**Hand-over after the visit to the hire firm**

They hire machines to farms, food plants, inspection contractors and rescue services. They want a rubber-tracked unmanned ground chassis: a radio-controlled, skid-steered carrier that takes different equipment every week. Hirers hit kerbs, hose the machines down and bring them back full of grit, so worn parts must come off with hand tools. We would build 120 a year.

- **Load:** 100 kg. Their equipment frames have four feet, 412 mm apart lengthwise and 474 mm across. Each foot has two M8 bolts, 32 mm apart lengthwise. The equipment draws 24 V at up to 5 A.
- **Driving:** 3 kW of drive power at 48 V, to suit their chargers; 1.5 hours of mixed driving; at least 5 km/h. Fully laden, it climbs and holds on 25 degrees and turns on the spot.
- **Ground:** 100 mm kerbs, and 100 mm of clearance under the hull on level ground. A 25 mm stone under a track must not jolt the cameras they carry.
- **Tracks:** they stock endless rubber tracks, 150 mm wide, 60 mm pitch, 42 links, and want to use them.
- **Size:** at most 1,450 mm long and 1,000 mm wide, with the equipment's seat no higher than 600 mm. At most 200 kg empty, for their trailers.
- **Weather:** IP64.
- **Safety:** a bystander must be able to stop it, whatever the software does. A dead machine must be towable.
- **Visibility:** the operator may be out of sight of it, and in the dark.
- **Option:** some units will get side skirts over the tracks. Every unit needs the fixings.
- **Price:** they will pay about €15,000, so it should cost us no more than €9,000 to build.

## Design

**What slopes, turns and stones ask for**

My mass budget is 150 kg, but a sum by groups comes to 173: hull 49, lid 17, tracks 21, running gear 31, drives 33, battery 16, electrics 6. I size for the higher figure, so 273 kg laden. On 25 degrees that pulls back with 273 × 9.81 × sin 25° = 1,130 N, or 565 N per track. A turn on the spot, with 660 mm of track on the ground and a side friction of 0.7, takes 0.7 × 2,680 × 0.66 / 4 = 310 N m. Across track centres of 716 mm that is 430 N per track, so the slope governs.

I set each track to 1 kN. For a jammed stone I allow 2 kN in each run, which puts 4 kN on sprocket or idler.

**A loop with both ends off the ground**

The stock track fixes the loop at 42 × 60 = 2,520 mm. An idler at ground level would lengthen the footprint. But the track's front curve has a radius of 65 + 30 = 95 mm, so a 100 mm kerb would meet it as a wall. I raise the idler until the bottom of its curve is 130 mm up, and the kerb then meets a sloping run. The sprocket is raised at the rear, away from kerbs. On each side, four pairs of road wheels carry the machine, and one pair of return rollers holds up the top run.

**Two motors that won't fit end to end**

The hull is 514 mm wide inside. Motors in line with the sprockets would be simplest. Each is 206 mm long with brake and encoder, and its wall mounting takes another 19. Even at the full 1,000 mm of width, 99 mm would remain for each reducer, too little for two gear stages, a motor flange and a clamping hub. So each 1.5 kW motor lies lengthwise on a right-angle planetary reducer.

Nine sprocket teeth move the track 0.54 m per turn, at a pull radius of 86 mm. The slope needs 565 × 0.086 = 49 N m, and track drag of a tenth of the weight adds 11. With 4.8 N m at 3,000 rpm and 91% efficiency, that asks for a ratio above 14; 5 km/h asks for one below 19. I take 16:1, which gives 70 N m and 6.1 km/h. The 12 N m brake on the motor's tail holds 12 × 16 = 192 N m at the sprocket.

The sprocket's pull stays off the reducer. Its shaft has two 6206 bearings, 46 mm apart, and the sprocket runs 48 mm outside the outer one. At 2 kN that bearing carries 2,000 × 94 / 46 = 4.1 kN, which gives (19.5 / 4.1)³ = 108 million turns, or 9,600 hours. At 4 kN it sees 8.2 kN, against a static rating of 11.2. A 5 mm doubler and two ribs stiffen each 3 mm wall behind the drive.

**Three pivots for four wheels**

Axles fixed to the frame would save six dampers, but a 25 mm stone would then lift hull and cameras with it. Each wheel pair therefore has 30 mm of bump and 10 of droop. The end wheels have an arm and a damper each. The two middle arms share a pivot and one level damper, which saves a damper per side. The end springs, of 6 mm wire, have 81,500 × 6⁴ / (8 × 32³ × 6.5) = 62 N/mm. Rubber buffers stop all four arms.

Each arm is a fork of two 5 mm S355 plates on bronze bushes, which run on replaceable stainless journals, because grit will wear them. A screwed cross piece braces each end arm against the side load of turning.

**Tension by spanner**

A recoil spring behind the idler would add cost and length, and the sprung end arms already take up slack. The idlers sit on an aluminium slider in a square tube, pushed forward by an M16 rod with a nut on each side of a fixed lug. At 4 kN the rod sees 4,000 / 157 = 25 MPa. The slider goes 40 mm back for a track change and 15 forward for wear. A screw from below clamps it against rattle.

**The load passes through the lid into the hull**

The equipment's feet are 474 mm apart, which puts the rails just inside the hull's walls. Four M6 screws pass through rails, lid and bosses into blind lugs on those walls, so the 1.5 mm lid doesn't carry the load alone. Loose nuts inside the rails take the M8 bolts, and can be replaced when their threads wear.

An aluminium hull, half as thick again, would save some 23 kg. The 200 kg limit doesn't need that and the price argues against it, so the hull is welded steel: one folded 2.5 mm belly between two flat sides.

On 25 degrees a dead machine pulls on its tow rope with 1,130 + 268 N, drag included, or 1.4 kN. The thin end walls would bend, so two eyes of 8 mm plate at each end are welded flat to the hull's sides, which take the pull edge on.

**Closed against the hose**

There is no fan. The drivers sit on the walls and the brake chopper on the rear wall, which carry their heat away. A membrane breather evens the pressure. Bonded washers, O-rings and blind threads close the screws.

The 48 V, 40 Ah battery lies low in the middle. Its feed runs in 16 mm² leads through a 100 A fuse, isolator and contactor, all kept to the rear. Signal cables follow the walls through grommets. Whoever is in front can't reach a stop button at the rear, so there is one at each end. The two are in series and break the feed of contactor coil and brakes directly. A converter supplies 24 V, and a 7.5 A breaker keeps an equipment fault off the controls. Two hooded lamps and a camera behind a window serve the distant operator. Without a view to the rear, someone could be run over in reverse, so the rear wall has a camera and a lamp too, and the radio carries both pictures. The rear camera sits 320 mm up and looks 11 degrees down. Its picture is 90 degrees high, so it shows the ground from 320 / tan 56° = 216 mm behind it.

**What 120 a year pays for**

That volume suits laser, brake, saw and lathe, and the frame is stock tube. Castings or a moulded lid would need tools that 120 machines hardly repay. Wheels are the exception. Road wheels and idlers are one part, 20 per machine or 2,400 a year, so they are moulded in glass-filled nylon round an aluminium bearing sleeve; the return roller uses the same sleeve. Moulding asks for even walls and draft from one parting plane. Motors, reducers, brakes, dampers, bearings, tracks and, apart from the controller board, the electrics are bought.

**Building it and getting back in**

Each track unit is built on the bench, screwed to the hull from inside and dowelled. Geared motors, bearing housings and sprockets follow, then tracks, harness, battery and lid. For a new track, the equipment and lid come off, the idlers go back, and the track lifts over the sprocket. That is more work than I'd like, because the lid overhangs the tracks.

**Check against the brief**

- **Load and feet:** the feet are met; the threads stand on 412 × 474 mm, in pairs 32 apart. The 100 kg is to be tested over kerbs, because of the end arms (below). The 24 V supply is met, with 7.5 A.
- **Power, voltage and speed:** met, with 3 kW, 48 V and 6.1 km/h. Whether their chargers suit a LiFePO4 battery and our charging socket must be asked of the hire firm.
- **Slope and turning:** met on paper, with 60 and about 50 N m needed, drag included, of 70. Tipping isn't covered by that: how high the equipment's centre of gravity may lie on the slope is still to be calculated.
- **Running time:** to be tested. 1,920 Wh over 1.5 hours allows 1,280 W on average.
- **Kerbs:** to be tested.
- **Clearance:** met, 130 mm, less a few millimetres of sag.
- **Stones:** to be tested on the level, where sag may use up the 5 mm of travel to spare; missed on a steep climb, where the rear arm already sits high and will touch its buffer. The rear arms need more upward travel, on longer dampers, because springs stiff enough for the climb would lift the hull over stones on the level. How much, and whether the track then stays taut, has to be worked out.
- **Tracks:** met for length; the loop measures 2,513 mm as drawn, and 4 of the slider's 15 mm forward make it 2,520. The fit of horns and windows must be checked on a stock track.
- **Size:** met, 1,278 × 866 mm, with the seat at 501.
- **Mass:** met on paper, 150 kg budgeted and 173 summed; to be weighed.
- **IP64:** to be tested. It covers splashes; a hose's direct jet asks for more. Hirers use one, so the machine is tested with a jet (IPX5) as well.
- **Stop:** met, with a button at each end. Either cuts the feed without software, and the brakes' 192 N m outdo the motors' peak of 140 at the sprocket.
- **Towing:** missed in part. There are two eyes at each end, and each brake has a latching hand release. But that is reached through the screwed hatch, and equipment that covers the hatch must come off first. The releases must work from outside, with a tool and through seals; how they do so has to be worked out.
- **Skirt fixings:** met, with ten M6 threads per side, on three posts and two mounting straps.
- **Visibility:** there is a lit view to front and rear; radio range and the picture in the dark are to be tested.
- **Hand tools:** met. The arms' bushes and the bearings of wheels and sprocket shafts are pressed and would need a vice or a press, so spare arm plates, wheels and shafts come with theirs already fitted.
- **Cost:** not costed; parts and labour must be added up against the €9,000 before release. Steel sheet, stock tube, one common wheel and catalogue drives serve it.

The weak spots are these. I estimate 336 MPa in the end arms when a laden machine skids against a kerb, close to S355's yield of 355, and 210 MPa in the drive's wall with a jammed stone; both need testing. The arms' margin is too thin for an estimate, so they need thicker plates. At peak pull the track's horns may brush the idler's guide; the sag of the top run has to be worked out. Long climbs in heat may make the drivers cut the current, and how soon is to be established before release. A laden machine could then roll back on someone, so the controller sets both brakes as soon as a track stalls or runs back. They hold 192 N m at each sprocket, where the slope asks for 49.

The model that follows has neither the thicker end arms, nor the longer travel of the rear arms, nor brake releases that work from outside. All three hold up its release.

design.py (build123d, millimetres) builds the pieces and their assembly, and ends with product, the parts list, where each made piece names the folder of its shop programs. Its other words: bodies: what moves as one, the first standing still; joins: how the copies of a body hold; joints: a tree, each at 0 in the pose drawn; stops: copies that meet at the end of a range; loops: pins that close a linkage; couples: gears, screws, belts and cables; rolls: how it runs on the floor; springs: their two ends; cables: drawn only; order: each copy with the way it comes from, and how far; show: about six seconds of the product at work; along: threaded on before the wire is fixed; carries: the load of its use; yearly: how many are made in a year; spec: the ratings, loads, sizes and flows of such a product; drives: what moves each axis; tools: tool points with their payload. Part 1 of 4:

FILE: design.py
"""Rubber-tracked unmanned ground chassis: skid-steered, 48 V, two 1.5 kW drives, 100 kg of payload.

X points forward, Y to the left, Z up. In a track unit, u runs outward from the track's middle plane.
"""

from collections import defaultdict
from contextlib import contextmanager
from math import acos, asin, atan2, cos, degrees, hypot, pi, radians, sin, tan

from build123d import *


# ---------------------------------------------------------------- sizes

# Hull
WALL_T, BELLY_T, BELLY_BEND = 3, 2.5, 2.5
HULL_Y = 260
WALL_Y = HULL_Y - WALL_T
FLOOR_Z = 130
SOLE_Z = FLOOR_Z + BELLY_T
FRONT_X, NOSE_Z, NOSE_FOOT_X = 573, 192, 452
TAIL_FOOT_X, TAIL_KNUCKLE, TAIL_TOP_X = -548, (-592, 360), -562
FRAME_X = (-149, 182, 430)  # cross frames
FRAME_T, FRAME_FLANGE, FRAME_BORDER, FRAME_SILL, FRAME_LINTEL = 2.5, 20, 64, 28, 48
GROMMET_Y, GROMMET_Z, GROMMET_HOLE = 236, (335, 370, 405), 24
RIB_X, RIB_L, RIB_W, RIB_T = (-545, -575), 325, 19, 5  # the lower and the upper rib start at the rear wall
DOUBLER, DOUBLER_R, DOUBLER_T, DOUBLER_HOLE = (140, 145), 45, 5, 86
SOCKET_HOLE = 22.3  # IEC 60947-5-1 panel hole for 22 mm devices
TOWING_EYE, TOWING_HOLE, TOWING_X, TOWING_Z = (100, 36, 8), 14, (-610, 597), 330  # for shackles with a 12 mm pin

# Lid: corners of its outside on the left, from the tail to the nose
SHEET_T, SHEET_BEND, RELIEF = 1.5, 1.5, 1
LID_Z, LID_Y, SKIRT_Z = 481, 382, 365
LID_UNDER = LID_Z - SHEET_T
TAIL_CORNER = Vector(-575, 274, LID_Z)
REAR_SHOULDER = Vector(-292, LID_Y, LID_Z)
FRONT_SHOULDER = Vector(78, LID_Y, LID_Z)
BROW = Vector(498, 319, LID_Z)
PEAK = Vector(605, 344, 425)
SKIRT_TAIL_X, TAIL_CREASE_Z, SKIRT_FOLD_X = -604, 413, 431
CHEEK_TIP, CHEEK_NOTCH, CHEEK_FOOT_X = (592, 412), (560, 390), 552
LID_SCREW_X, CHEEK_SCREW_X, LID_SCREW_Z = (-247, 162), 536, 377
LID_PLAY, LID_SCREW_HOLE = 1.5, 7  # the skirts stand off their brackets on rubber washers, and their screws float
BRACKET_T, BRACKET_WEB_X, BRACKET_ROOT = 2, -16, (405, 465)
SEAL_W, SEAL_H, SEAL_GAP = 15, 10, 6.5  # sponge strip, squeezed by 35%
RIM_Z = LID_UNDER - SEAL_GAP
STIFFENER_X, STIFFENER_W, STIFFENER_H, STIFFENER_T = (-330, 460), 26, 14, 2
FRAME_TOP = LID_UNDER - STIFFENER_H
LID_LUG, LID_LUG_END, LID_LUG_THREAD = 20, 12, (6, 10)  # the rails' screws go into these
LID_BOSS_D, LID_BOSS_BORE, LID_RING_SEAT = 18, 8, (14.9, 1.2)  # seat of an O-ring 12 x 1.5
RAIL_X, RAIL_Y, RAIL_L, RAIL = -38, 237, 510, 20
RAIL_WALL, RAIL_R, RAIL_SLOT, RAIL_SCREW_PITCH = 2, 2.5, (50, 11), 412
RAIL_NUT, RAIL_NUT_L, RAIL_NUT_HOLE, RAIL_NUT_THREADS = 15, 46, 10.5, [(-16, 0), (16, 0)]
HATCH_X, HATCH_L, HATCH_W, HATCH_T = 43, 272, 404, 5
HATCH_SCREWS = [(x, y) for x in (-125, 125) for y in (-151, 0, 151)]
HATCH_OPENING = (216, 350)
HATCH_GASKET_T, HATCH_GAP, HATCH_SINK = 5, 3.5, 11.2  # countersink for ISO 10642 M5
HATCH_GASKET_OPENING, HATCH_SPACER = (HATCH_OPENING[0], 376), (5.3, 10)
FENDER_X, FENDER_RIM_X, FENDER_Z, FENDER_RIM = 490, 524, 358, 33

# Front wall and switch box
LAMP_Y, LAMP_Z, LAMP_HOLE = 186, 377, 40
LAMP_SCREWS = [(x, y) for x in (-20, 20) for y in (-27, 27)]
HOOD_D, HOOD_WALL, HOOD_SHORT, HOOD_LONG, HOOD_FLANGE = 50, 2, 28, 52, (56, 68, 2)
PORT_Z, PORT_FLANGE, PORT_BEZEL, PORT_OPENING = 275, (126, 94, 3), (100, 70, 16), (86, 56)
PORT_SCREWS = [(x, y) for x in (-55, 55) for y in (-40, 40)]
WINDOW, PORT_REBATE = (94, 64, 3), (95, 65, 3.2)
CAMERA_DEPTH, CAMERA_SCREWS = 48, [(-14, 0), (14, 0)]
BOX_W, BOX_H, BOX_DEPTH, BOX_RISE = 356, 84, 41, 58
BOX_OPENING, GASKET_T, GASKET_GAP = (326, 68), 1.5, 1.2  # rubber gaskets are squeezed by a fifth
BOX_DEVICES = [(65 * k, -6) for k in (2, 1, 0, -1, -2)]  # from the right: stop, isolator, charging socket, payload socket, aerial
FRONT_STOP_Z = 375  # between the lamps, and behind the ends of their hoods
REAR_RISE, REAR_VIEW, REAR_DEPTH = 195, [(-40, 0), (40, 0)], 35  # camera and lamp in the rear wall, above the brake chopper
VENT_AT, VENT_D, VENT_L = (218, 0), 12, 10  # breather, M12 x 1.5, beside the box and sheltered by the lid's tail

# Track and wheels
TRACK_Y, TRACK_W, TRACK_LINKS, TRACK_PITCH = 358, 150, 42, 60
BAND_T, LUG_H, HORN_H, CORD_DEPTH, GROOVE_W = 14, 16, 22, 6, 20
WHEEL_D, WHEEL_W, WHEEL_U, ROLLER_D = 130, 30, 27.5, 90
WHEEL_PARTING, WHEEL_SEAT, WHEEL_BORE = 22, 8, 46.97  # 6204 pressed into the sleeve, N7
WHEEL_BEARING = (20, 47, 14)  # 6204
AXLE_Z = WHEEL_D / 2 + BAND_T + LUG_H
SPROCKET_X, SPROCKET_Z, SPROCKET_TEETH, SPROCKET_T = -458, 248, 9, 12
SPROCKET_ROOT = round(SPROCKET_TEETH * TRACK_PITCH / (2 * pi)) - CORD_DEPTH
IDLER_X, ROLLER_X = 500, -166

# Track frame
BEAM_H, BEAM_W, BEAM_L, TUBE_WALL, TUBE_R = 50, 20, 610, 2.5, 4
PIVOT_Z, END_PIVOT_X, MID_PIVOT_X = 172, 214, -22
BEAM_TOP = PIVOT_Z + BEAM_H / 2
BOSS_D, PIN_D, JOURNAL_D = 32, 20, 25
OUTRIGGERS = ((ROLLER_X, BEAM_TOP + 11), (165, PIVOT_Z))
STRAP_T, STRAP_Z, STRAP_TOP = 8, 140, 365
STRAP_SCREWS = [(-34, 174), (34, 174), (0, 245), (0, 330)]
STRAP_DOWEL, DOWEL_D, DOWEL_L = (0, 228), 8, 10  # ISO 2338
OUTRIGGER_L = TRACK_Y - HULL_Y - STRAP_T - BEAM_W / 2
SKIRT_POST, SKIRT_U, SKIRT_THREAD, SKIRT_PITCH = (25, 16), 60, (6, 12), 13
LOW_POST, HIGH_POST, STRAP_SKIRT_Z = (275, 172), (378, 229), 358
PACKER_T, GUIDE, GUIDE_X, GUIDE_L = 5, 45, 225, 185
GUIDE_Z = BEAM_TOP + PACKER_T + GUIDE / 2
GUIDE_OUTRIGGER_X, GUIDE_PAD_T, GUIDE_PAD_SCREWS = 368, STRAP_T, [(-35, 0), (44, 0)]
GUIDE_OUTRIGGER_L = TRACK_Y - HULL_Y - GUIDE_PAD_T - GUIDE / 2
SLIDER, SLIDER_L, SLIDER_NOSE = 38.8, 225, 20  # it enters the tightest tube that EN 10219 allows, 39.0
CLAMP_X, CLAMP_SCREW, WELD_NUT_H = 380, (10, 16), 8
IDLER_Z = GUIDE_Z + GUIDE / 2 - TUBE_WALL - SLIDER / 2
ROD_L, ROD_IN, TENSION_LUG_X, TENSION_LUG_T = 200, 30, 143, 12
SLACKEN, TIGHTEN = 40, 15  # travel of the idler

# Suspension: places from the arm's pivot, toward its wheel and up
ARM_T, NARROW_GAP, WIDE_GAP, BUSH_D, BUSH_FLANGE_D, BUSH_FLANGE = 5, 27, 40, 29, 35, 1.2
SHORT_BOSS, LONG_BOSS = NARROW_GAP - 3, WIDE_GAP - 3  # 0.6 of end play between the bushes
PIVOT_W = WIDE_GAP + 2 * ARM_T + 1  # between the caps, which never pinch the arm
PIVOT_PIN_L = PIVOT_W - 1  # its caps always clamp the journals to the boss
END_AXLE, END_EYE, LUG_EYE = (116, AXLE_Z - PIVOT_Z), (155, -73), (110, 21)
END_HOLLOW = (82, 5, -50)  # the inside of the end arm's knee, behind the wheel
MID_AXLE, MID_EYE = (93, AXLE_Z - PIVOT_Z), (68, 60)
END_TRAVEL, MID_TRAVEL = (-10, 30), (-10, 30)  # droop and bump at the wheel
END_RESERVE, MID_RESERVE = 5, 3  # bump that the dampers have in hand, while the buffers give 3
LUG_T, EYE_D, EYE_PIN_D, EYE_PIN_PLAY = 4, 16, 8, 0.8
SPACER_D, RING_U = 28, WHEEL_U + WHEEL_SEAT
AXLE_L = 2 * (RING_U + WHEEL_BEARING[2]) - 1.5  # its caps always clamp the stack
SPRING_D, SPRING_GRIND, DAMPER_D, DAMPER_NECK, PRELOAD_NUT_T = 38, 0.1, 24, 10, 4
BUFFER_H = PIVOT_Z - BEAM_H / 2 - AXLE_Z - SPACER_D / 2 - MID_TRAVEL[1]
END_BUFFER_X, STRIKER_D, STRIKER_PIN_D, STRIKER_PIN_L, STRIKER_THREAD = 80, 24, 12, 4, (8, 18)
STRIKER_SCREW_L, STRIKER_SCREW_FLANGE = 16, (17.8, 1.5)  # ISO 7380-2

# Drive: places along the sprocket's axis, from the middle of the robot
DRIVE_BEARING = (30, 62, 16)  # 6206
HOUSING_D, HOUSING_SPIGOT, HOUSING_PCD, HOUSING_FLANGE_T, HOUSING_LAND = 130, 76, 110, 12, 96
HOUSING_Y, INNER_BEARING_Y, OUTER_BEARING_Y, HOUSING_END = 252, 256, 302, 331
HUB_Y, HUB_END = OUTER_BEARING_Y + DRIVE_BEARING[2], 382
HUB_REGISTER, HUB_FLANGE_D, HUB_FLANGE_T, HUB_PCD = 60, 110, 8, 86
SHAFT_Y, SHAFT_END, STUB_D = 184, HUB_END - 1, 25
KEY_W, KEY_H, KEY_SEAT, KEY_L, KEY_Y = 8, 7, 4, 50, (213, 351)  # DIN 6885 A
KEYWAY_W = KEY_W - 0.02  # P9 in the shaft
ADAPTER_T, REDUCER_PCD, REDUCER_SPIGOT = 14, 100, 70  # face of a size 90 planetary reducer
ADAPTER_SPIGOT, ADAPTER_SPIGOT_L, ADAPTER_FOOT = 84, DOUBLER_T + 2.5, 4
ADAPTER_Y = WALL_Y - DOUBLER_T
REDUCER_Y = ADAPTER_Y - ADAPTER_T
REDUCER, MOTOR_DROP, MOTOR_FACE, RATIO = 90, 135, 75, 16
MOTOR, MOTOR_L, MOTOR_PCD, BRAKE_L, ENCODER_L = 110, 150, 130, 36, 20  # 110 frame, shaft 19

# Electrics
DRIVER_AT, DRIVER_SCREWS = (-290, 255), [(x, y) for x in (-70, 70) for y in (-35, 35)]
SWITCHGEAR_AT, SWITCHGEAR_SCREWS = (-330, 410), [(-38, 0), (38, 0)]
BATTERY_X, BATTERY = 15, (280, 360, 165)
TRAY_H, TRAY_FLANGE, BATTERY_STRAP_X, BATTERY_STRAP_W, PAD_T = 30, 28, (-70, 70), 30, 3
TRAY_Y, TRAY_LEDGE = BATTERY[1] / 2 + 3, 25
BATTERY_SCREW_Y = TRAY_Y + 16
DECK_X, DECK, DECK_RAIL_H, ISOLATOR_H = 308, (200, 380, 3), 18, 15
DECK_FEET = [(x, y) for x in (-80, 80) for y in (-170, 0, 170)]
DECK_Z = SOLE_Z + DECK_RAIL_H + ISOLATOR_H + DECK[2]
BOARD, BOARD_CORNER, BOARD_AT, BOARD_RISE = (110, 90, 1.6), 3, (0, -85), 9
BOARD_SCREWS = [(x, y) for x in (-50, 50) for y in (-40, 40)] + [(0, -24), (0, 24)]
BOARD_PLUGS = {"left brake": (-36, 38), "coil": (-18, 38), "supply": (0, 38), "front stop": (15, 38), "radio": (30, 38), "right brake": (-36, -38), "stop": (-18, -38), "lamps": (0, -38), "camera": (16, -38), "can": (34, -38), "rear": (46, 0)}
CONVERTER_AT, CONVERTER_SCREWS = (-5, 110), [(-52, 0), (52, 0)]
RADIO_AT, RADIO_SCREWS = (25, 25), [(-28, 0), (28, 0)]
RESISTOR_AT, RESISTOR_SCREWS = (-440, 410), [(-20, 0), (20, 0)]  # on the right wall, the auxiliary fuse
BREAKER_AT = (-95, 440)  # on the right wall, the charging fuse
CHOPPER_RISE, CHOPPER_SCREWS = 90, [(x, y) for x in (-117, 117) for y in (-22, 22)]

CLEARANCE = {3: 3.4, 4: 4.5, 5: 5.5, 6: 6.6, 8: 9, 10: 11, 16: 17}
PITCH = {3: 0.5, 4: 0.7, 5: 0.8, 6: 1, 8: 1.25, 10: 1.5, 16: 2}
CLINCH = {4: (5.4, 7.9, 2), 5: (6.4, 8.7, 2), 6: (8.7, 11, 4)}  # shank, body, height
BLIND = {5: (9.8, 7.6)}  # closed-end clinch nuts: height, depth of thread
BONDED, BONDED_T = {4: (4.5, 7), 8: (8.7, 14)}, 1  # bonded sealing washers: bore, outside

X, Y, Z = Vector(1, 0, 0), Vector(0, 1, 0), Vector(0, 0, 1)
ON_BASE = (Align.CENTER, Align.CENTER, Align.MIN)

# ---------------------------------------------------------------- sizes that follow from these

FACET = Plane(FRONT_SHOULDER, z_dir=(BROW - FRONT_SHOULDER).cross(PEAK - FRONT_SHOULDER))
SKIRT_FOLD = Axis((SKIRT_FOLD_X, LID_Y, 0), Z).intersect(FACET)
CHEEK = Axis((CHEEK_TIP[0], 0, CHEEK_TIP[1]), Y).intersect(FACET)
CHEEK_WAY = Vector(CHEEK.X - SKIRT_FOLD_X, CHEEK.Y - LID_Y, 0).normalized()
CHEEK_OUT = Z.cross(CHEEK_WAY)
BROW_SLOPE = (BROW.Z - PEAK.Z) / (PEAK.X - BROW.X)
TAIL_UP = Vector(TAIL_TOP_X - TAIL_KNUCKLE[0], 0, RIM_Z - TAIL_KNUCKLE[1]).normalized()
BOX_PLANE = Plane(Vector(TAIL_KNUCKLE[0], 0, TAIL_KNUCKLE[1]) + TAIL_UP * BOX_RISE, x_dir=-Y, z_dir=TAIL_UP.cross(Y))
STERN_UP = Vector(TAIL_KNUCKLE[0] - TAIL_FOOT_X, 0, TAIL_KNUCKLE[1] - FLOOR_Z).normalized()
CHOPPER_PLANE = Plane(Vector(TAIL_FOOT_X, 0, FLOOR_Z) + STERN_UP * CHOPPER_RISE, x_dir=Y, z_dir=Y.cross(STERN_UP)).offset(BELLY_T)
REAR_PLANE = Plane(Vector(TAIL_FOOT_X, 0, FLOOR_Z) + STERN_UP * REAR_RISE, x_dir=-Y, z_dir=STERN_UP.cross(Y))
TRACK_WHEELS = [(SPROCKET_X, SPROCKET_Z, SPROCKET_ROOT), (-END_PIVOT_X - END_AXLE[0], AXLE_Z, WHEEL_D / 2), (END_PIVOT_X + END_AXLE[0], AXLE_Z, WHEEL_D / 2), (IDLER_X, IDLER_Z, WHEEL_D / 2)]


def on_cheek(x, z, inset=0.0):
    """A point of the lid's slanted front skirt on the left, or that far inside it."""
    return Vector(x, LID_Y + (x - SKIRT_FOLD_X) * CHEEK_WAY.Y / CHEEK_WAY.X, z) - CHEEK_OUT * inset


def under_lid(depth, x):
    """Where a line that deep under the lid's top turns down, and its height at x under the front slope."""
    knee = BROW.X - depth * tan(atan2(BROW_SLOPE, 1) / 2)
    return [(knee, LID_Z - depth), (x, LID_Z - depth - (x - knee) * BROW_SLOPE)]


def hull_outline():
    """The hull from the side, from the top of the rear wall round the floor to the top of the front wall."""
    return [(TAIL_TOP_X, RIM_Z), TAIL_KNUCKLE, (TAIL_FOOT_X, FLOOR_Z), (NOSE_FOOT_X, FLOOR_Z), (FRONT_X, NOSE_Z), under_lid(LID_Z - RIM_Z, FRONT_X)[1]]


def tangent(a, b):
    """The outward direction, as an angle, of the line from circle a to circle b in an anticlockwise loop."""
    return atan2(b[1] - a[1], b[0] - a[0]) - acos((a[2] - b[2]) / hypot(b[0] - a[0], b[1] - a[1]))


def swing(axle, rise):
    """The angle through which an arm turns when its wheel rises so far."""
    return degrees(asin((axle[1] + rise) / hypot(*axle)) - atan2(axle[1], axle[0]))


def swung(point, angle):
    return Vector(*point).rotate(Axis.Z, angle)


def ring_of(count, pcd, start=0):
    return [(pcd / 2 * cos(a), pcd / 2 * sin(a)) for a in (radians(start + 360 * k / count) for k in range(count))]


TOP_RUN = tangent(TRACK_WHEELS[-1], TRACK_WHEELS[0])
ROLLER_Z = SPROCKET_Z + (SPROCKET_ROOT - ROLLER_D / 2 - (ROLLER_X - SPROCKET_X) * cos(TOP_RUN)) / sin(TOP_RUN)
POST_L = round(ROLLER_Z - BEAM_TOP + 23)
END_RANGE, MID_RANGE = [swing(END_AXLE, rise) for rise in END_TRAVEL], [swing(MID_AXLE, rise) for rise in MID_TRAVEL]
ADAPTER_STUDS = ring_of(2, HOUSING_PCD, 90)
RIB_Z = [SPROCKET_Z + way * (DOUBLER[1] + RIB_T) / 2 for way in (-1, 1)]
SKIRT_HOLES = [(way * SKIRT_PITCH / 2, 0) for way in (-1, 1)]

# Rubber stops: buffers under the beam for all four arms, and rebound stops on it under the middle damper's eyes
MID_BUFFER_X, MID_EYE_DOWN = round(swung(MID_AXLE, MID_RANGE[1]).X), swung(MID_EYE, MID_RANGE[0])
BUFFER_X = [-END_PIVOT_X - END_BUFFER_X, MID_PIVOT_X - MID_BUFFER_X, MID_PIVOT_X + MID_BUFFER_X, END_PIVOT_X + END_BUFFER_X]
END_STRIKER = tuple(swung((END_BUFFER_X, -BEAM_H / 2 - BUFFER_H - STRIKER_D / 2), -END_RANGE[1]))[:2]
REBOUND_X = [MID_PIVOT_X + way * round(MID_EYE_DOWN.X + 2) for way in (-1, 1)]
REBOUND_H = round(MID_EYE_DOWN.Y - EYE_D / 2 - BEAM_H / 2)

# Coil-over dampers: eye to eye at rest, drawn out and shut; the body's length, the places of preload nut and spring seat, the coil.
# An end spring has 62 N/mm, and carries 0.6 kN on its wheel at rest and 1.5 kN at bump; the middle one has 22 N/mm, and carries
# 0.2 and 0.8 kN on each of its wheels. All are preset. The middle damper has the stroke for both wheels together.
END_OPEN, END_REST, END_SHUT = [(swung(END_EYE, swing(END_AXLE, rise)) - Vector(*LUG_EYE)).length for rise in (END_TRAVEL[0], 0, END_TRAVEL[1] + END_RESERVE)]
MID_OPEN, MID_REST, MID_SHUT = [2 * swung(MID_EYE, swing(MID_AXLE, rise)).X for rise in (MID_TRAVEL[0], 0, MID_TRAVEL[1] + MID_RESERVE)]
END_DAMPER_SWING = [(Vector(*END_EYE) - Vector(*LUG_EYE)).get_signed_angle(swung(END_EYE, angle) - Vector(*LUG_EYE), Z) for angle in END_RANGE]
END_DAMPER = dict(rest=END_REST, open=END_OPEN, shut=END_SHUT, body=58, nut=10, seat=9, wire=6, coils=6.5, free=92)
MID_DAMPER = dict(rest=MID_REST, open=MID_OPEN, shut=MID_SHUT, body=77, nut=17, seat=12, wire=5, coils=8, free=117)


def spring_length(damper):
    return damper["rest"] - damper["nut"] - PRELOAD_NUT_T - damper["seat"]


# ---------------------------------------------------------------- sketches and features that many pieces use


def polygon(corners, plane=Plane.XY):
    """A sketch through the corners; a third number rounds that corner."""
    with BuildSketch(plane) as sketch:
        Polygon(*[c[:2] for c in corners], align=None)
        for x, y, radius in (c for c in corners if len(c) == 3):
            fillet(sketch.vertices().sort_by_distance((x, y, 0))[0], radius)
    return sketch.sketch


def rounded(width, height, radius, plane=Plane.XY):
    with BuildSketch(plane) as sketch:
        RectangleRounded(width, height, radius)
    return sketch.sketch


def section(corners):
    """Half the section of a round piece, as (radius, z); a third number chamfers that corner."""
    points = []
    for before, corner, after in zip(corners[-1:] + corners, corners, corners[1:] + corners):
        here = Vector(*corner[:2])
        ends = [here + (Vector(*other[:2]) - here).normalized() * corner[2] for other in (before, after)] if len(corner) == 3 else [here]
        points += [(p.X, p.Y) for p in ends]
    return polygon(points, Plane.XZ)


def loop(circles):
    """The taut line round circles (x, y, radius), anticlockwise; a negative radius is a hollow."""
    ways = [tangent(a, b) for a, b in zip(circles, circles[1:] + circles)]
    at = lambda c, angle: (c[0] + c[2] * cos(angle), c[1] + c[2] * sin(angle))
    edges = []
    for k, (circle, following) in enumerate(zip(circles, circles[1:] + circles)):
        turn = (ways[k] - ways[k - 1]) % (2 * pi) - (2 * pi if circle[2] < 0 else 0)
        edges.append(Edge.make_three_point_arc(at(circle, ways[k - 1]), at(circle, ways[k] - turn / 2), at(circle, ways[k])))
        edges.append(Edge.make_line(at(circle, ways[k]), at(following, ways[k])))
    return Wire(edges)


def holes(spots, d, depth, plane=Plane.XY):
    """Holes that reach so far to both sides of the plane."""
    with Locations(*[plane.location * Pos(*spot) for spot in spots]):
        Cylinder(d / 2, 2 * depth, mode=Mode.SUBTRACT)


def blind_thread(plane, size, depth):
    """A tapped hole down from the plane, with its tap drill's run-out and point."""
    core, bottom = round(size - PITCH[size] + 0.01, 1) / 2, depth + 3 * PITCH[size]
    cut = section([(0, 0), (size / 2, 0), (size / 2, -depth), (core, -depth), (core, -bottom), (0, -bottom - core * tan(radians(31)))])
    revolve(plane.location * cut, Axis(plane.origin, plane.z_dir), mode=Mode.SUBTRACT)


def block(size, at=(0, 0, 0), radius=2, mode=Mode.ADD):
    """A block with round upright edges that stands on the point."""
    extrude(rounded(size[0], size[1], radius, Plane(at)), size[2], mode=mode)


def peg(d, length, at=(0, 0, 0), way=Z, mode=Mode.ADD):
    with Locations(Plane(at, z_dir=way).location):
        Cylinder(d / 2, length, align=ON_BASE, mode=mode)


def turned(corners):
    with BuildPart() as part:
        revolve(section(corners), Axis.Z)
    return part.part


def sleeve(bore, outside, length, edge=0.5):
    return turned([(bore / 2, 0, edge), (outside / 2, 0, edge), (outside / 2, length, edge), (bore / 2, length, edge)])


def box_tube(width, height, length, plane=Plane.XY, wall=TUBE_WALL, radius=TUBE_R):
    with BuildPart() as part:
        extrude(rounded(width, height, radius, plane), length)
        extrude(rounded(width - 2 * wall, height - 2 * wall, radius - wall, plane), length, mode=Mode.SUBTRACT)
    return part.part


def folded(panels, bends, t, radius, gap=0.15):
    """Sheet metal from the corners of its outside faces; the first face's corners run anticlockwise from outside.

    bends: (face, flange) pairs that share an edge. Other shared edges are seams, which meet at their inner corners.
    Where two bends meet, each stops short by a relief."""
    panels = {name: [Vector(p) for p in corners] for name, corners in panels.items()}
    sides = lambda name: list(zip(panels[name], panels[name][1:] + panels[name]))
    for face, flange in bends:
        if any(edge in sides(face) for edge in sides(flange)):
            panels[flange].reverse()
    normal = {name: sum((a.cross(b) for a, b in sides(name)), Vector()).normalized() for name in panels}
    flats, folds, solids = {}, {}, []
    for name in panels:
        lines = []
        for a, b in sides(name):
            way, inset = (b - a).normalized(), 0
            for other in (n for n in panels if (b, a) in sides(n)):
                angle = atan2(normal[name].cross(normal[other]).dot(way), normal[name].dot(normal[other]))
                bent = (name, other) in bends or (other, name) in bends
                inset = (radius + t * (angle > 0)) * tan(abs(angle) / 2) if bent else t * tan(angle / 2) + gap
                folds[name, other] = len(lines), way, angle
            lines.append((a + normal[name].cross(way) * inset, way))
        flats[name] = [p + u * ((q - p).cross(v).dot(normal[name]) / u.cross(v).dot(normal[name])) for (p, u), (q, v) in zip(lines[-1:] + lines, lines)]
        solids.append(Solid.extrude(Face(Wire.make_polygon(flats[name])), normal[name] * -t))
    for face, flange in bends:
        (k, way, angle), j = folds[face, flange], folds[flange, face][0]
        start = flats[face][k]
        reach = sorted((flats[n][i % len(flats[n])] - start).dot(way) for n, i in ((face, k), (face, k + 1), (flange, j), (flange, j + 1)))
        corners = [p for other in panels if (face, other) in bends and other != flange for p in panels[other]]
        back = [RELIEF * (p in corners) for p in sides(face)[k]]
        a, b, inward = start + way * (reach[1] + back[0]), start + way * (reach[2] - back[1]), normal[face] * -t
        centre = a + normal[face] * (-radius - t if angle > 0 else radius)
        solids.append(Solid.revolve(Face(Wire.make_polygon([a, b, b + inward, a + inward])), abs(degrees(angle)), Axis(centre, way * (1 if angle > 0 else -1))))
    return solids[0].fuse(*solids[1:], tol=1e-4).clean()


def strip(profile, width, t, radius, plane=Plane.XZ):
    """A strip folded along a profile in the plane, centred on it; the metal lies to the left of the profile's way."""
    point = lambda p, side: plane.from_local_coords((*p, side * width / 2))
    panels = {k: [point(a, -1), point(b, -1), point(b, 1), point(a, 1)] for k, (a, b) in enumerate(zip(profile, profile[1:]))}
    return folded(panels, [(k, k + 1) for k in range(len(panels) - 1)], t, radius)


def hat(top, height, foot):
    """The profile of a hat section by its outside, standing on its feet, for strip."""
    return [(top / 2 + foot, 0), (top / 2, 0), (top / 2, height), (-top / 2, height), (-top / 2, 0), (-top / 2 - foot, 0)]


def across(p, side):
    return Vector(p.X, side * p.Y, p.Z)


# ---------------------------------------------------------------- hull

FRONT_PLANE = Plane((FRONT_X, 0, 0), x_dir=Y, z_dir=X)


def wall_studs():
    """Where flush M5 studs in a hull side carry drivers and switchgear, as (x, z)."""
    groups = ((DRIVER_AT, DRIVER_SCREWS), (SWITCHGEAR_AT, SWITCHGEAR_SCREWS), (RESISTOR_AT, RESISTOR_SCREWS), (BREAKER_AT, RESISTOR_SCREWS))
    return [(x + dx, z + dz) for (x, z), spots in groups for dx, dz in spots]


def drive_studs():
    """Where longer ones reach through the doubler and carry the geared motor."""
    return shifted((SPROCKET_X, SPROCKET_Z), ADAPTER_STUDS)


def frame_screws():
    """Where a track frame is screwed to a hull side, as (x, z)."""
    return [(x + a, z) for x, _ in OUTRIGGERS for a, z in STRAP_SCREWS] + shifted((GUIDE_OUTRIGGER_X, GUIDE_Z), GUIDE_PAD_SCREWS)


FRAME_DOWELS = [(x + STRAP_DOWEL[0], STRAP_DOWEL[1]) for x, _ in OUTRIGGERS]


def make_belly():
    """Rear wall, floor, nose and front wall in one piece."""
    with BuildPart() as part:
        add(strip(hull_outline(), 2 * WALL_Y, BELLY_T, BELLY_BEND))
        for y in (-LAMP_Y, LAMP_Y):
            holes([(y, LAMP_Z)], LAMP_HOLE, BELLY_T, FRONT_PLANE)
            holes([(y + a, LAMP_Z + b) for a, b in LAMP_SCREWS], CLEARANCE[4], BELLY_T, FRONT_PLANE)
        extrude(Pos(0, 0, PORT_Z) * rounded(*PORT_OPENING, 4, FRONT_PLANE), -BELLY_T, mode=Mode.SUBTRACT)
        holes([(a, PORT_Z + b) for a, b in PORT_SCREWS], CLEARANCE[4], BELLY_T, FRONT_PLANE)
        extrude(rounded(*BOX_OPENING, 8, BOX_PLANE), -BELLY_T, mode=Mode.SUBTRACT)
        holes(CHOPPER_SCREWS, 5, BELLY_T, CHOPPER_PLANE)
        holes([(0, FRONT_STOP_Z)], SOCKET_HOLE, BELLY_T, FRONT_PLANE)
        holes(REAR_VIEW, SOCKET_HOLE, BELLY_T, REAR_PLANE)
        holes([VENT_AT], VENT_D + 0.2, BELLY_T, BOX_PLANE)
    return part.part


def make_hull_side():
    top, *bottom, front = hull_outline()
    with BuildPart() as part:
        extrude(polygon([top, *[(*p, BELLY_BEND + BELLY_T) for p in bottom], front, under_lid(LID_Z - RIM_Z, FRONT_X)[0]]), WALL_T)
        holes([(SPROCKET_X, SPROCKET_Z)], ADAPTER_SPIGOT + 0.4, WALL_T)
        holes([(SPROCKET_X + a, SPROCKET_Z + b) for a, b in ring_of(6, HOUSING_PCD)], CLEARANCE[8], WALL_T)
        holes(frame_screws(), CLEARANCE[8], WALL_T)
        holes(FRAME_DOWELS, DOWEL_D, WALL_T)
        holes(wall_studs() + drive_studs(), 5, WALL_T)
    return part.part


def make_wall_rib():
    """Two stand on each side wall, above and below the drive, against the track's pull."""
    x = RIB_L / 2
    with BuildPart() as part:
        extrude(polygon([(-x, 0), (x, 0), (x, 8), (x - 60, RIB_W, 20), (30 - x, RIB_W, 20), (-x, 8)]), RIB_T)
    return part.part


def make_wall_doubler():
    """Welded all round inside each wall and to both ribs, it carries the sprocket's overhung pull to them; the drive's studs place it."""
    with BuildPart() as part:
        block((*DOUBLER, DOUBLER_T), radius=DOUBLER_R)
        holes([(0, 0)], DOUBLER_HOLE, DOUBLER_T)
        holes(ring_of(6, HOUSING_PCD), CLEARANCE[8], DOUBLER_T)
        holes(ADAPTER_STUDS, CLEARANCE[5], DOUBLER_T)
    return part.part


def make_towing_eye():
    """Welded flat to the outside of a hull side, which takes the pull edge on; its origin is the shackle's hole."""
    with BuildPart() as part:
        block(TOWING_EYE, ((TOWING_EYE[1] - TOWING_EYE[0]) / 2, 0, 0), 15)
        holes([(0, 0)], TOWING_HOLE, TOWING_EYE[2])
    return part.part


def frame_window(more=0.0):
    """The opening in a cross frame's web, or a line that far outside it."""
    low, high = SOLE_Z + FRAME_SILL - more, FRAME_TOP - FRAME_LINTEL + more
    return Pos(0, 0, (low + high) / 2) * rounded(2 * (WALL_Y - FRAME_BORDER + more), high - low, 40 + more, Plane.YZ)


def make_cross_frame():
    """Its web starts at x = 0; the flange on top bears the lid's stiffeners."""
    y, notch = WALL_Y, 8
    top = [(0, -y, FRAME_TOP), (0, y, FRAME_TOP)]
    web = [(0, y, SOLE_Z + notch), (0, y - notch, SOLE_Z), (0, notch - y, SOLE_Z), (0, -y, SOLE_Z + notch), *top]
    flange = [*top, (FRAME_FLANGE, y, FRAME_TOP), (FRAME_FLANGE, -y, FRAME_TOP)]
    with BuildPart() as part:
        add(folded({"web": web, "flange": flange}, [("web", "flange")], FRAME_T, FRAME_T))
        extrude(frame_window(), FRAME_T, mode=Mode.SUBTRACT)
        holes([(side * GROMMET_Y, z) for side in (-1, 1) for z in GROMMET_Z], GROMMET_HOLE, FRAME_T, Plane.YZ)
    return part.part


def lid_screws():
    """Planes on the lid's left skirt, facing out, where screws steady it: on two brackets, and on the fender."""
    return [Plane((x, LID_Y, LID_SCREW_Z), z_dir=Y) for x in LID_SCREW_X] + [Plane(on_cheek(CHEEK_SCREW_X, LID_SCREW_Z), z_dir=CHEEK_OUT)]


def make_skirt_bracket():
    """A gusset that stands high over the track, with a tab for a lid screw at its origin."""
    x, root = BRACKET_WEB_X, HULL_Y + SHEET_T + LID_PLAY - LID_Y
    low, high = (z - LID_SCREW_Z for z in BRACKET_ROOT)
    fold = [(x, 0, 18), (x, 0, -9)]
    web = [*fold, (x, -12, -9), (x, -36, low), (x, root, low), (x, root, high)]
    with BuildPart() as part:
        add(folded({"web": web, "tab": [*fold, (12, 0, -9), (12, 0, 18)]}, [("web", "tab")], BRACKET_T, BRACKET_T))
        holes([(0, 0)], CLINCH[5][0], BRACKET_T, Plane.XZ)
    return part.part


def make_left_fender():
    """A short shelf over the idler, with a rim for the lid's front screw and a cheek that shuts the front."""
    z, rim = FENDER_Z, Z * FENDER_RIM
    heel, tip = (on_cheek(x, z, SHEET_T + LID_PLAY) for x in (FENDER_RIM_X, CHEEK_FOOT_X - 1))
    root, nose = Vector(FENDER_X, HULL_Y, z), Vector(FRONT_X - 1, HULL_Y + 0.4, z)
    panels = {
        "shelf": [root, heel, tip, nose, Vector(nose.X - 10, HULL_Y, z)],
        "rim": [heel, tip, tip + rim, heel + rim],
        "cheek": [tip, nose, nose + Z * 75, tip + (nose - tip) * 0.3 + Z * 69, tip + (nose - tip) * 0.03 + Z * 51, tip + rim],
    }
    with BuildPart() as part:
        add(folded(panels, [("shelf", "rim"), ("shelf", "cheek")], SHEET_T, SHEET_BEND))
        holes([(0, 0)], CLINCH[5][0], 2 * SHEET_T, lid_screws()[-1].offset(-SHEET_T - LID_PLAY))
    return part.part


def make_right_fender():
    with BuildPart() as part:
        add(mirror(make_left_fender(), Plane.XZ, mode=Mode.PRIVATE))
    return part.part


def make_lid_lug():
    """Welded inside the hull's wall, along its own x; its origin is the mouth of a rail screw's blind thread."""
    with BuildPart() as part:
        extrude(polygon([(-LID_LUG_END, 0), (-LID_LUG_END, -LID_LUG), (WALL_Y - RAIL_Y, -LID_LUG), (WALL_Y - RAIL_Y, 0)], Plane.XZ), LID_LUG / 2, both=True)
        blind_thread(Plane.XY, *LID_LUG_THREAD)
    return part.part


def make_battery_tray():
    """A pan with low lips at front and rear, and flanges at its sides for the straps."""
    x, y, z, lip = BATTERY[0] / 2 + 3, TRAY_Y, TRAY_H - SHEET_T, 18
    panels, bends = {"floor": [(-x, -y, 0), (-x, y, 0), (x, y, 0), (x, -y, 0)]}, []
    for way in (-1, 1):
        top = [(x, way * y, z), (-x, way * y, z)]
        panels[f"side {way}"] = [(-x, way * y, 0), (x, way * y, 0), *top]
        panels[f"flange {way}"] = [*top, (-x, way * (y + TRAY_FLANGE), z), (x, way * (y + TRAY_FLANGE), z)]
        panels[f"lip {way}"] = [(way * x, -y, 0), (way * x, y, 0), (way * x, y - lip, lip), (way * x, lip - y, lip)]
        bends += [("floor", f"side {way}"), (f"side {way}", f"flange {way}"), ("floor", f"lip {way}")]
    with BuildPart() as part:
        add(folded(panels, bends, SHEET_T, SHEET_BEND))
        extrude(rounded(2 * (x - TRAY_LEDGE), 2 * (y - TRAY_LEDGE), 20), SHEET_T, mode=Mode.SUBTRACT)
        holes([(a, way * BATTERY_SCREW_Y) for a in BATTERY_STRAP_X for way in (-1, 1)], CLINCH[6][0], SHEET_T, Plane.XY.offset(TRAY_H))
    return part.part


BATTERY_STRAP_H = SHEET_T + BATTERY[2] - TRAY_H + PAD_T - 1 + SHEET_T


def make_battery_strap():
    with BuildPart() as part:
        add(Pos(0, 0, SHEET_T) * strip(hat(2 * TRAY_Y + 2, BATTERY_STRAP_H - SHEET_T, TRAY_FLANGE - 1), BATTERY_STRAP_W, SHEET_T, SHEET_BEND, Plane.YZ))
        holes([(0, way * BATTERY_SCREW_Y) for way in (-1, 1)], CLEARANCE[6], 2 * SHEET_T)
    return part.part


def make_battery_pad():
    with BuildPart() as part:
        block((BATTERY_STRAP_W - 2, BATTERY[1] - 20, PAD_T))
    return part.part


def make_deck_rail():
    with BuildPart() as part:
        add(Pos(0, 0, SHEET_T) * strip(hat(34, DECK_RAIL_H - SHEET_T, 14), DECK[1], SHEET_T, SHEET_BEND))
        holes([(0, y) for x, y in DECK_FEET if x > 0], CLINCH[6][0], SHEET_T, Plane.XY.offset(DECK_RAIL_H))
    return part.part


def shifted(at, spots):
    return [(at[0] + x, at[1] + y) for x, y in spots]


DECK_NUTS = shifted(CONVERTER_AT, CONVERTER_SCREWS) + shifted(RADIO_AT, RADIO_SCREWS)


def make_deck():
    with BuildPart() as part:
        block(DECK, radius=8)
        holes(DECK_FEET, CLEARANCE[6], DECK[2])
        holes(DECK_NUTS, CLINCH[4][0], DECK[2])
        holes(shifted(BOARD_AT, BOARD_SCREWS), 4.2, DECK[2])
    return part.part


def make_controller_board():
    with BuildPart() as part:
        block(BOARD, radius=BOARD_CORNER)
        holes(BOARD_SCREWS, 3.2, BOARD[2])
    return part.part


def make_switch_box():
    """It is welded all round to the rear wall, and looks out through the lid."""
    # Its corners are welded watertight; they are drawn as they leave the brake
    x, y, z = BOX_W / 2, BOX_H / 2, BOX_DEPTH
    face = [(-x, -y, z), (x, -y, z), (x, y, z), (-x, y, z)]
    walls = {k: [a, b, (*b[:2], 0), (*a[:2], 0)] for k, (a, b) in enumerate(zip(face, face[1:] + face))}
    with BuildPart() as part:
        add(folded({"face": face, **walls}, [("face", k) for k in (1, 3, 0, 2)], SHEET_T, SHEET_BEND))
        holes(BOX_DEVICES, SOCKET_HOLE, SHEET_T, Plane.XY.offset(z))
    return part.part


def gasket(outside, opening, radius, screws, size):
    with BuildPart() as part:
        block((*outside[:2], GASKET_T), radius=4)
        block((*opening[:2], GASKET_T), radius=radius, mode=Mode.SUBTRACT)
        holes(screws, CLEARANCE[size], GASKET_T)
    return part.part


def make_port_gasket():
    return gasket(PORT_FLANGE, PORT_REBATE, 4, PORT_SCREWS, 4)


def make_lamp_gasket():
    return gasket(HOOD_FLANGE, (LAMP_HOLE + 1, LAMP_HOLE + 1), LAMP_HOLE / 2 - 2, LAMP_SCREWS, 4)


def make_hood_flange():
    with BuildPart() as part:
        block(HOOD_FLANGE, radius=6)
        holes([(0, 0)], LAMP_HOLE, HOOD_FLANGE[2])
        holes(LAMP_SCREWS, CLEARANCE[4], HOOD_FLANGE[2])
    return part.part


HOOD_CUT = [(-HOOD_D / 2 - 2, HOOD_SHORT), (-2, HOOD_SHORT, 10), (HOOD_D / 2 - 5, HOOD_LONG), (HOOD_D / 2 - 5, HOOD_LONG + 2), (-HOOD_D / 2 - 2, HOOD_LONG + 2)]


def make_hood():
    """A tube, cut back below so that its top stands out as a visor."""
    with BuildPart() as part:
        peg(HOOD_D, HOOD_LONG)
        holes([(0, 0)], HOOD_D - 2 * HOOD_WALL, HOOD_LONG)
        extrude(polygon(HOOD_CUT, Plane.YZ), HOOD_D, both=True, mode=Mode.SUBTRACT)
    return part.part


def make_port_frame():
    with BuildPart() as part:
        block(PORT_FLANGE, radius=4)
        block(PORT_BEZEL, radius=6)
        chamfer(part.faces().sort_by(Axis.Z)[-1].edges(), 1)
        block((*PORT_OPENING, PORT_BEZEL[2]), radius=4, mode=Mode.SUBTRACT)
        block(PORT_REBATE, radius=4, mode=Mode.SUBTRACT)
        holes(PORT_SCREWS, CLEARANCE[4], PORT_FLANGE[2])
    return part.part


def make_window():
    with BuildPart() as part:
        block(WINDOW, radius=4)
    return part.part


def make_camera_bracket():
    with BuildPart() as part:
        add(Pos(0, 0, SHEET_T) * strip(hat(84, CAMERA_DEPTH - SHEET_T, 21), PORT_FLANGE[1], SHEET_T, SHEET_BEND))
        holes(PORT_SCREWS, CLINCH[4][0], SHEET_T)
        holes(CAMERA_SCREWS, CLEARANCE[4], SHEET_T, Plane.XY.offset(CAMERA_DEPTH))
    return part.part


# ---------------------------------------------------------------- lid

RAIL_SCREW_X = [RAIL_X + way * RAIL_SCREW_PITCH / 2 for way in (-1, 1)]


def make_lid():
    """One blank: skirts, facets, brow and tail fold down from the top."""
    # Its seams and reliefs are welded shut and ground flush; they are drawn as they leave the brake
    on_tail = lambda y, z: Vector(TAIL_CORNER.X + (SKIRT_TAIL_X - TAIL_CORNER.X) * (LID_Z - z) / (LID_Z - SKIRT_Z), y, z)
    crease, heel, fold_foot = on_tail(LID_Y, TAIL_CREASE_Z), on_tail(LID_Y, SKIRT_Z), Vector(SKIRT_FOLD_X, LID_Y, SKIRT_Z)
    notch_y, notch_z = BOX_W / 2 + 3, LID_Z - 16
    both = lambda points: [across(p, -1) for p in points] + points[::-1]
    panels = {
        "top": both([TAIL_CORNER, REAR_SHOULDER, FRONT_SHOULDER, BROW]),
        "brow": both([BROW, PEAK]),
        "tail": both([TAIL_CORNER, crease, heel, on_tail(notch_y, SKIRT_Z), on_tail(notch_y, notch_z)]),
    }
    bends = [("top", "brow"), ("top", "tail")]
    for side in (-1, 1):
        for name, parent, corners in (
            ("front facet", "top", [FRONT_SHOULDER, BROW, PEAK, CHEEK, SKIRT_FOLD]),
            ("rear facet", "top", [TAIL_CORNER, REAR_SHOULDER, crease]),
            ("skirt", "top", [REAR_SHOULDER, FRONT_SHOULDER, SKIRT_FOLD, fold_foot, heel, crease]),
            ("cheek", f"skirt {side}", [SKIRT_FOLD, CHEEK, on_cheek(*CHEEK_NOTCH), on_cheek(CHEEK_FOOT_X, SKIRT_Z), fold_foot]),
        ):
            panels[f"{name} {side}"] = [across(p, side) for p in corners]
            bends.append((parent, f"{name} {side}"))
    top = Plane.XY.offset(LID_Z)
    with BuildPart() as part:
        add(folded(panels, bends, SHEET_T, SHEET_BEND, gap=0.3))
        extrude(Pos(HATCH_X, 0) * rounded(*HATCH_OPENING, 15, top), -SHEET_T, mode=Mode.SUBTRACT)
        holes(shifted((HATCH_X, 0), HATCH_SCREWS), CLINCH[5][0], SHEET_T, top)
        holes([(x, side * RAIL_Y) for x in RAIL_SCREW_X for side in (-1, 1)], LID_BOSS_BORE, SHEET_T, top)
        for plane in lid_screws():
            for side in (-1, 1):
                holes([(0, 0)], LID_SCREW_HOLE, 2 * SHEET_T, Plane(across(plane.origin, side), z_dir=across(plane.z_dir, side)))
    return part.part


def make_lid_stiffener():
    """A channel under each rail, open downward."""
    y, middle = STIFFENER_W / 2, sum(STIFFENER_X) / 2
    with BuildPart() as part:
        add(strip([(y, -STIFFENER_H), (y, 0), (-y, 0), (-y, -STIFFENER_H)], STIFFENER_X[1] - STIFFENER_X[0], STIFFENER_T, STIFFENER_T, Plane.YZ))
        holes([(x - middle, 0) for x in RAIL_SCREW_X], LID_BOSS_BORE, STIFFENER_T)
    return part.part


def make_lid_boss():
    """It leads a rail screw through the stiffener; the O-ring in its foot seals on the hull's lug."""
    r, bore, length, (seat, depth) = LID_BOSS_D / 2, LID_BOSS_BORE / 2, STIFFENER_H - STIFFENER_T, LID_RING_SEAT
    return turned([(seat / 2, 0), (r, 0, 0.3), (r, length, 0.5), (bore, length), (bore, depth), (seat / 2, depth)])


def make_rail():
    """Square tube; its slots lead the payload's M8 screws to the rail nuts, and let the key through to its own screws."""
    spots = [(x - RAIL_X, 0) for x in RAIL_SCREW_X]
    with BuildPart() as part:
        add(box_tube(RAIL, RAIL, RAIL_L, Plane.YZ.offset(-RAIL_L / 2), RAIL_WALL, RAIL_R))
        with BuildSketch(Plane.XY.offset(RAIL / 2)):
            with Locations(*spots):
                SlotOverall(*RAIL_SLOT)
        extrude(amount=-RAIL / 2, mode=Mode.SUBTRACT)
        holes(spots, CLEARANCE[6], RAIL / 2, Plane.XY.offset(-RAIL / 2))
    return part.part


def make_rail_nut():
    """It slides in from the rail's end and pulls up against both lips; the head of the rail's screw keeps its place."""
    with BuildPart() as part:
        Box(RAIL_NUT_L, RAIL_NUT, RAIL_NUT, align=ON_BASE)
        holes([(0, 0)], RAIL_NUT_HOLE, RAIL_NUT)
        holes(RAIL_NUT_THREADS, 8, RAIL_NUT)
    return part.part


def make_hatch():
    with BuildPart() as part:
        block((HATCH_L, HATCH_W, HATCH_T), radius=3)
        with Locations(*[(x, y, HATCH_T) for x, y in HATCH_SCREWS]):
            CounterSinkHole(CLEARANCE[5] / 2, HATCH_SINK / 2, counter_sink_angle=90)
    return part.part


def make_hatch_gasket():
    """Soft closed-cell sponge, narrow where no screw stands; a spacer ring in each hole sets its squeeze."""
    with BuildPart() as part:
        block((HATCH_L - 4, HATCH_W - 4, HATCH_GASKET_T), radius=3)
        block((*HATCH_GASKET_OPENING, HATCH_GASKET_T), radius=15, mode=Mode.SUBTRACT)
        holes(HATCH_SCREWS, HATCH_SPACER[1], HATCH_GASKET_T)
    return part.part


def make_lid_seal():
    """Sponge strip, glued under the lid where the hull's walls meet it."""
    rear, front, y = TAIL_TOP_X + BELLY_T / 2, FRONT_X - BELLY_T / 2, HULL_Y - WALL_T / 2
    upper, lower = (under_lid(depth, front + SEAL_W / 2) for depth in (SHEET_T, SHEET_T + SEAL_H))
    with BuildPart() as part:
        extrude(polygon([(rear - SEAL_W / 2, lower[0][1]), *lower, *upper[::-1], (rear - SEAL_W / 2, upper[0][1])], Plane.XZ), y + SEAL_W / 2, both=True)
        block((front - rear - SEAL_W, 2 * y - SEAL_W, LID_Z), ((front + rear) / 2, 0, 0), mode=Mode.SUBTRACT)
    return part.part

# ---------------------------------------------------------------- track frame

PIVOT_X = (-END_PIVOT_X, MID_PIVOT_X, END_PIVOT_X)
BOSS_HOLE, BUFFER_HOLE = BOSS_D + 0.2, 8


def make_beam():
    with BuildPart() as part:
        add(box_tube(BEAM_W, BEAM_H, BEAM_L, Plane.YZ.offset(-BEAM_L / 2)))
        holes([(x, 0) for x in PIVOT_X], BOSS_HOLE, BEAM_W, Plane.XZ)
        holes([(x, 0) for x in BUFFER_X], BUFFER_HOLE, 2 * TUBE_WALL, Plane.XY.offset(-BEAM_H / 2))
        holes([(x, 0) for x in REBOUND_X], BUFFER_HOLE, 2 * TUBE_WALL, Plane.XY.offset(BEAM_H / 2))
        holes([(ROLLER_X, 0)], BUFFER_HOLE, 2 * TUBE_WALL, Plane.XY.offset(BEAM_H / 2))  # the roller post drains through the beam's open ends
    return part.part


def make_roller_post():
    with BuildPart() as part:
        add(box_tube(BEAM_H, BEAM_W, POST_L))
        holes([(0, ROLLER_Z - BEAM_TOP)], BOSS_HOLE, BEAM_W, Plane.XZ)
    return part.part


def make_outrigger():
    return box_tube(BEAM_H, BEAM_W, OUTRIGGER_L)


def make_guide_outrigger():
    return box_tube(BEAM_H, BEAM_W, GUIDE_OUTRIGGER_L)  # it ties the idler's guide to the hull


def make_guide():
    """Its seam lies in the left wall; the slider's clamp screw comes through its floor."""
    with BuildPart() as part:
        add(box_tube(GUIDE, GUIDE, GUIDE_L))
        holes([(0, CLAMP_X - GUIDE_X)], CLEARANCE[CLAMP_SCREW[0]], 2 * TUBE_WALL, Plane.XZ.offset(GUIDE / 2))
    return part.part


def make_short_boss():
    return sleeve(PIN_D, BOSS_D, SHORT_BOSS)


def make_long_boss():
    return sleeve(PIN_D, BOSS_D, LONG_BOSS)


def make_mounting_strap():
    """Welded to an outrigger, and screwed and dowelled to the hull from inside; y is the height above the floor.

    The joint's faces and the washers' seats are left without powder, so that the screws clamp bare metal."""
    half = [(20, STRAP_Z, 6), (47, 164, 10), (47, 186, 10), (32, 226, 8), (17.5, 232, 8), (17.5, STRAP_TOP, 4)]
    with BuildPart() as part:
        extrude(polygon(half + [(-x, y, r) for x, y, r in half[::-1]]), STRAP_T)
        holes(STRAP_SCREWS, 8, STRAP_T)
        holes([STRAP_DOWEL], DOWEL_D, STRAP_T)
        holes(shifted((0, STRAP_SKIRT_Z), SKIRT_HOLES), SKIRT_THREAD[0], STRAP_T)
        holes([(0, round(ROLLER_Z))], 16, STRAP_T)  # lets the key through to the inner roller's screw
    return part.part


def make_guide_pad():
    """Welded to the guide's outrigger, and screwed to the hull from inside."""
    (rear, _), (front, _) = GUIDE_PAD_SCREWS
    with BuildPart() as part:
        block((front - rear + 20, BEAM_W + 12, GUIDE_PAD_T), ((front + rear) / 2, 0, 0), 8)
        holes(GUIDE_PAD_SCREWS, 8, GUIDE_PAD_T)
    return part.part


def make_damper_lug():
    """Its origin is the damper's eye; its top edge also bears the guide."""
    top = BEAM_TOP + PACKER_T - PIVOT_Z - LUG_EYE[1]
    with BuildPart() as part:
        extrude(Face(loop([(0, 0, top), (-57, top - 3, 3), (-57, -top, 3), (-22, -top, 3)])), LUG_T, dir=Z)
        holes([(0, 0)], EYE_PIN_D, LUG_T)
    return part.part


def make_packer():
    with BuildPart() as part:
        block((30, BEAM_W - 2 * TUBE_R, PACKER_T))
    return part.part


def make_tension_lug():
    """A saddle, welded across the beam and down both its sides; the inner leg also backs on to the outrigger."""
    seat, x = BEAM_TOP - IDLER_Z, BEAM_W / 2 + 0.2
    half = [(x, seat), (x, seat - 40), (x + 7, seat - 40), (24, seat, 20), (20, 20, 15)]
    with BuildPart() as part:
        extrude(polygon(half + [(-a, *rest) for a, *rest in half[::-1]]), TENSION_LUG_T)
        holes([(0, 0)], CLEARANCE[16], TENSION_LUG_T)
    return part.part


SKIRT_POST_L, SHORT_POST_L = SKIRT_U - BEAM_W / 2, SKIRT_U - GUIDE / 2


def skirt_post(length):
    """It takes the side skirt of the skirted version."""
    with BuildPart() as part:
        Box(*SKIRT_POST, length, align=ON_BASE)
        for x, y in SKIRT_HOLES:
            blind_thread(Plane((x, y, length)), *SKIRT_THREAD)
    return part.part


def make_skirt_post():
    return skirt_post(SKIRT_POST_L)


def make_short_skirt_post():
    return skirt_post(SHORT_POST_L)


SLIDER_THREAD = (16, ROD_IN + 3)
SLIDER_STEP, SLIDER_EDGE = 24, 1.5
BEAD_GROOVE, BEAD_GROOVE_END = (8, 1.2), -45  # it clears the bead of the guide's seam


def make_slider():
    """Its origin is the idlers' axis; the nose is as wide as a long boss."""
    with BuildPart() as part:
        with Locations(((SLIDER_NOSE - SLIDER_L) / 2, 0, 0)):
            Box(SLIDER_L + SLIDER_NOSE, SLIDER, SLIDER)
        chamfer(part.edges().filter_by(Axis.X), SLIDER_EDGE)
        with Locations(*[(0, way * (LONG_BOSS + SLIDER) / 2, 0) for way in (-1, 1)]):
            Box(2 * SLIDER_STEP, SLIDER, 2 * SLIDER, mode=Mode.SUBTRACT)
        with BuildSketch(Plane.XZ.offset(-SLIDER / 2)):
            SlotCenterPoint((-SLIDER_L, 0), (BEAD_GROOVE_END, 0), BEAD_GROOVE[0])
        extrude(amount=BEAD_GROOVE[1], mode=Mode.SUBTRACT)
        holes([(0, 0)], PIN_D, SLIDER, Plane.XZ)
        blind_thread(Plane((-SLIDER_L, 0, 0), z_dir=-X), *SLIDER_THREAD)
    return part.part


# ---------------------------------------------------------------- suspension and wheels


def arm_plate(outline, axle, eye, strikers=()):
    with BuildPart() as part:
        extrude(Face(loop(outline)), ARM_T, dir=Z)
        holes([(0, 0)], BUSH_D, ARM_T)
        holes([axle], PIN_D, ARM_T)
        holes([eye], EYE_PIN_D, ARM_T)
        for striker in strikers:
            holes([striker], STRIKER_PIN_D, ARM_T)
    return part.part


def make_end_arm():
    return arm_plate([(0, 0, 21), (50, -62, 16), (*END_AXLE, 20), (*END_EYE, 9.5), END_HOLLOW], END_AXLE, END_EYE, [END_STRIKER])


def make_bell_crank():
    return arm_plate([(0, 0, 21), (*MID_AXLE, 20), (95, -6, -26), (*MID_EYE, 11), (33, 40, -22)], MID_AXLE, MID_EYE)


def make_striker():
    """Screwed between the plates of an end arm, it braces them against side load and meets the buffer under the beam."""
    (size, depth), r, pin, shoulder = STRIKER_THREAD, STRIKER_D / 2, (STRIKER_PIN_D - 0.05) / 2, WIDE_GAP / 2
    core, end = (size - PITCH[size]) / 2, shoulder + STRIKER_PIN_L
    half = [(r, shoulder, 0.5), (pin, shoulder), (pin, end, 0.5), (size / 2, end), (size / 2, end - depth), (core, end - depth)]
    return turned(half + [(radius, -z, *edge) for radius, z, *edge in half[::-1]])


def make_pivot_bush():
    """Its bore closes by 0.04 when it is pressed in, and leaves 0.08 of play on its journal; greased on assembly."""
    bore, seat, flange, end = (JOURNAL_D + 0.12) / 2, (BUSH_D + 0.04) / 2, BUSH_FLANGE_D / 2, BUSH_FLANGE + ARM_T
    return turned([(bore, 0, 0.3), (flange, 0), (flange, BUSH_FLANGE), (seat, BUSH_FLANGE), (seat, end, 0.4), (bore, end, 0.3)])


def journal(boss):
    """It slides over the pivot pin into the bushes, and the cap clamps it to the boss."""
    return sleeve(PIN_D, JOURNAL_D, (PIVOT_W - boss) / 2)


def make_short_journal():
    return journal(LONG_BOSS)


def make_long_journal():
    return journal(SHORT_BOSS)


PIVOT_THREAD = (10, 18)


def make_pivot_pin():
    """It slides into its boss, and is tapped at both ends."""
    (size, depth), r, end = PIVOT_THREAD, (PIN_D - 0.03) / 2, PIVOT_PIN_L
    core = (size - PITCH[size]) / 2
    return turned([(size / 2, 0), (r, 0, 1), (r, end, 1), (size / 2, end), (size / 2, end - depth), (core, end - depth), (core, depth), (size / 2, depth)])


PIVOT_CAP_T, END_CAP_T, END_CAP_D, CAP_HOLE = 3, 5, 45, 10.5
HUB_CAP_T, HUB_CAP_D, HUB_CAP_HOLE = 5, 40, 8.5
HUB_CAP_STEP = 2.5  # its flange stands clear of the lugs of the circlip, which turns with the wheel


def make_pivot_cap():
    return sleeve(CAP_HOLE, BOSS_D, PIVOT_CAP_T)


AXLE_THREAD = (8, 18)


def make_axle():
    with BuildPart() as part:
        revolve(section([(0, 0), ((PIN_D - 0.03) / 2, 0, 1), ((PIN_D - 0.03) / 2, AXLE_L, 1), (0, AXLE_L)]), Axis.Z)
        for end in (Plane.XY.offset(AXLE_L), Plane((0, 0, 0), z_dir=-Z)):
            blind_thread(end, *AXLE_THREAD)
    return part.part


def spacer(length):
    return sleeve(PIN_D + 0.2, SPACER_D, length)


def make_narrow_fork_spacer():
    return spacer(NARROW_GAP)


def make_wide_fork_spacer():
    return spacer(WIDE_GAP)
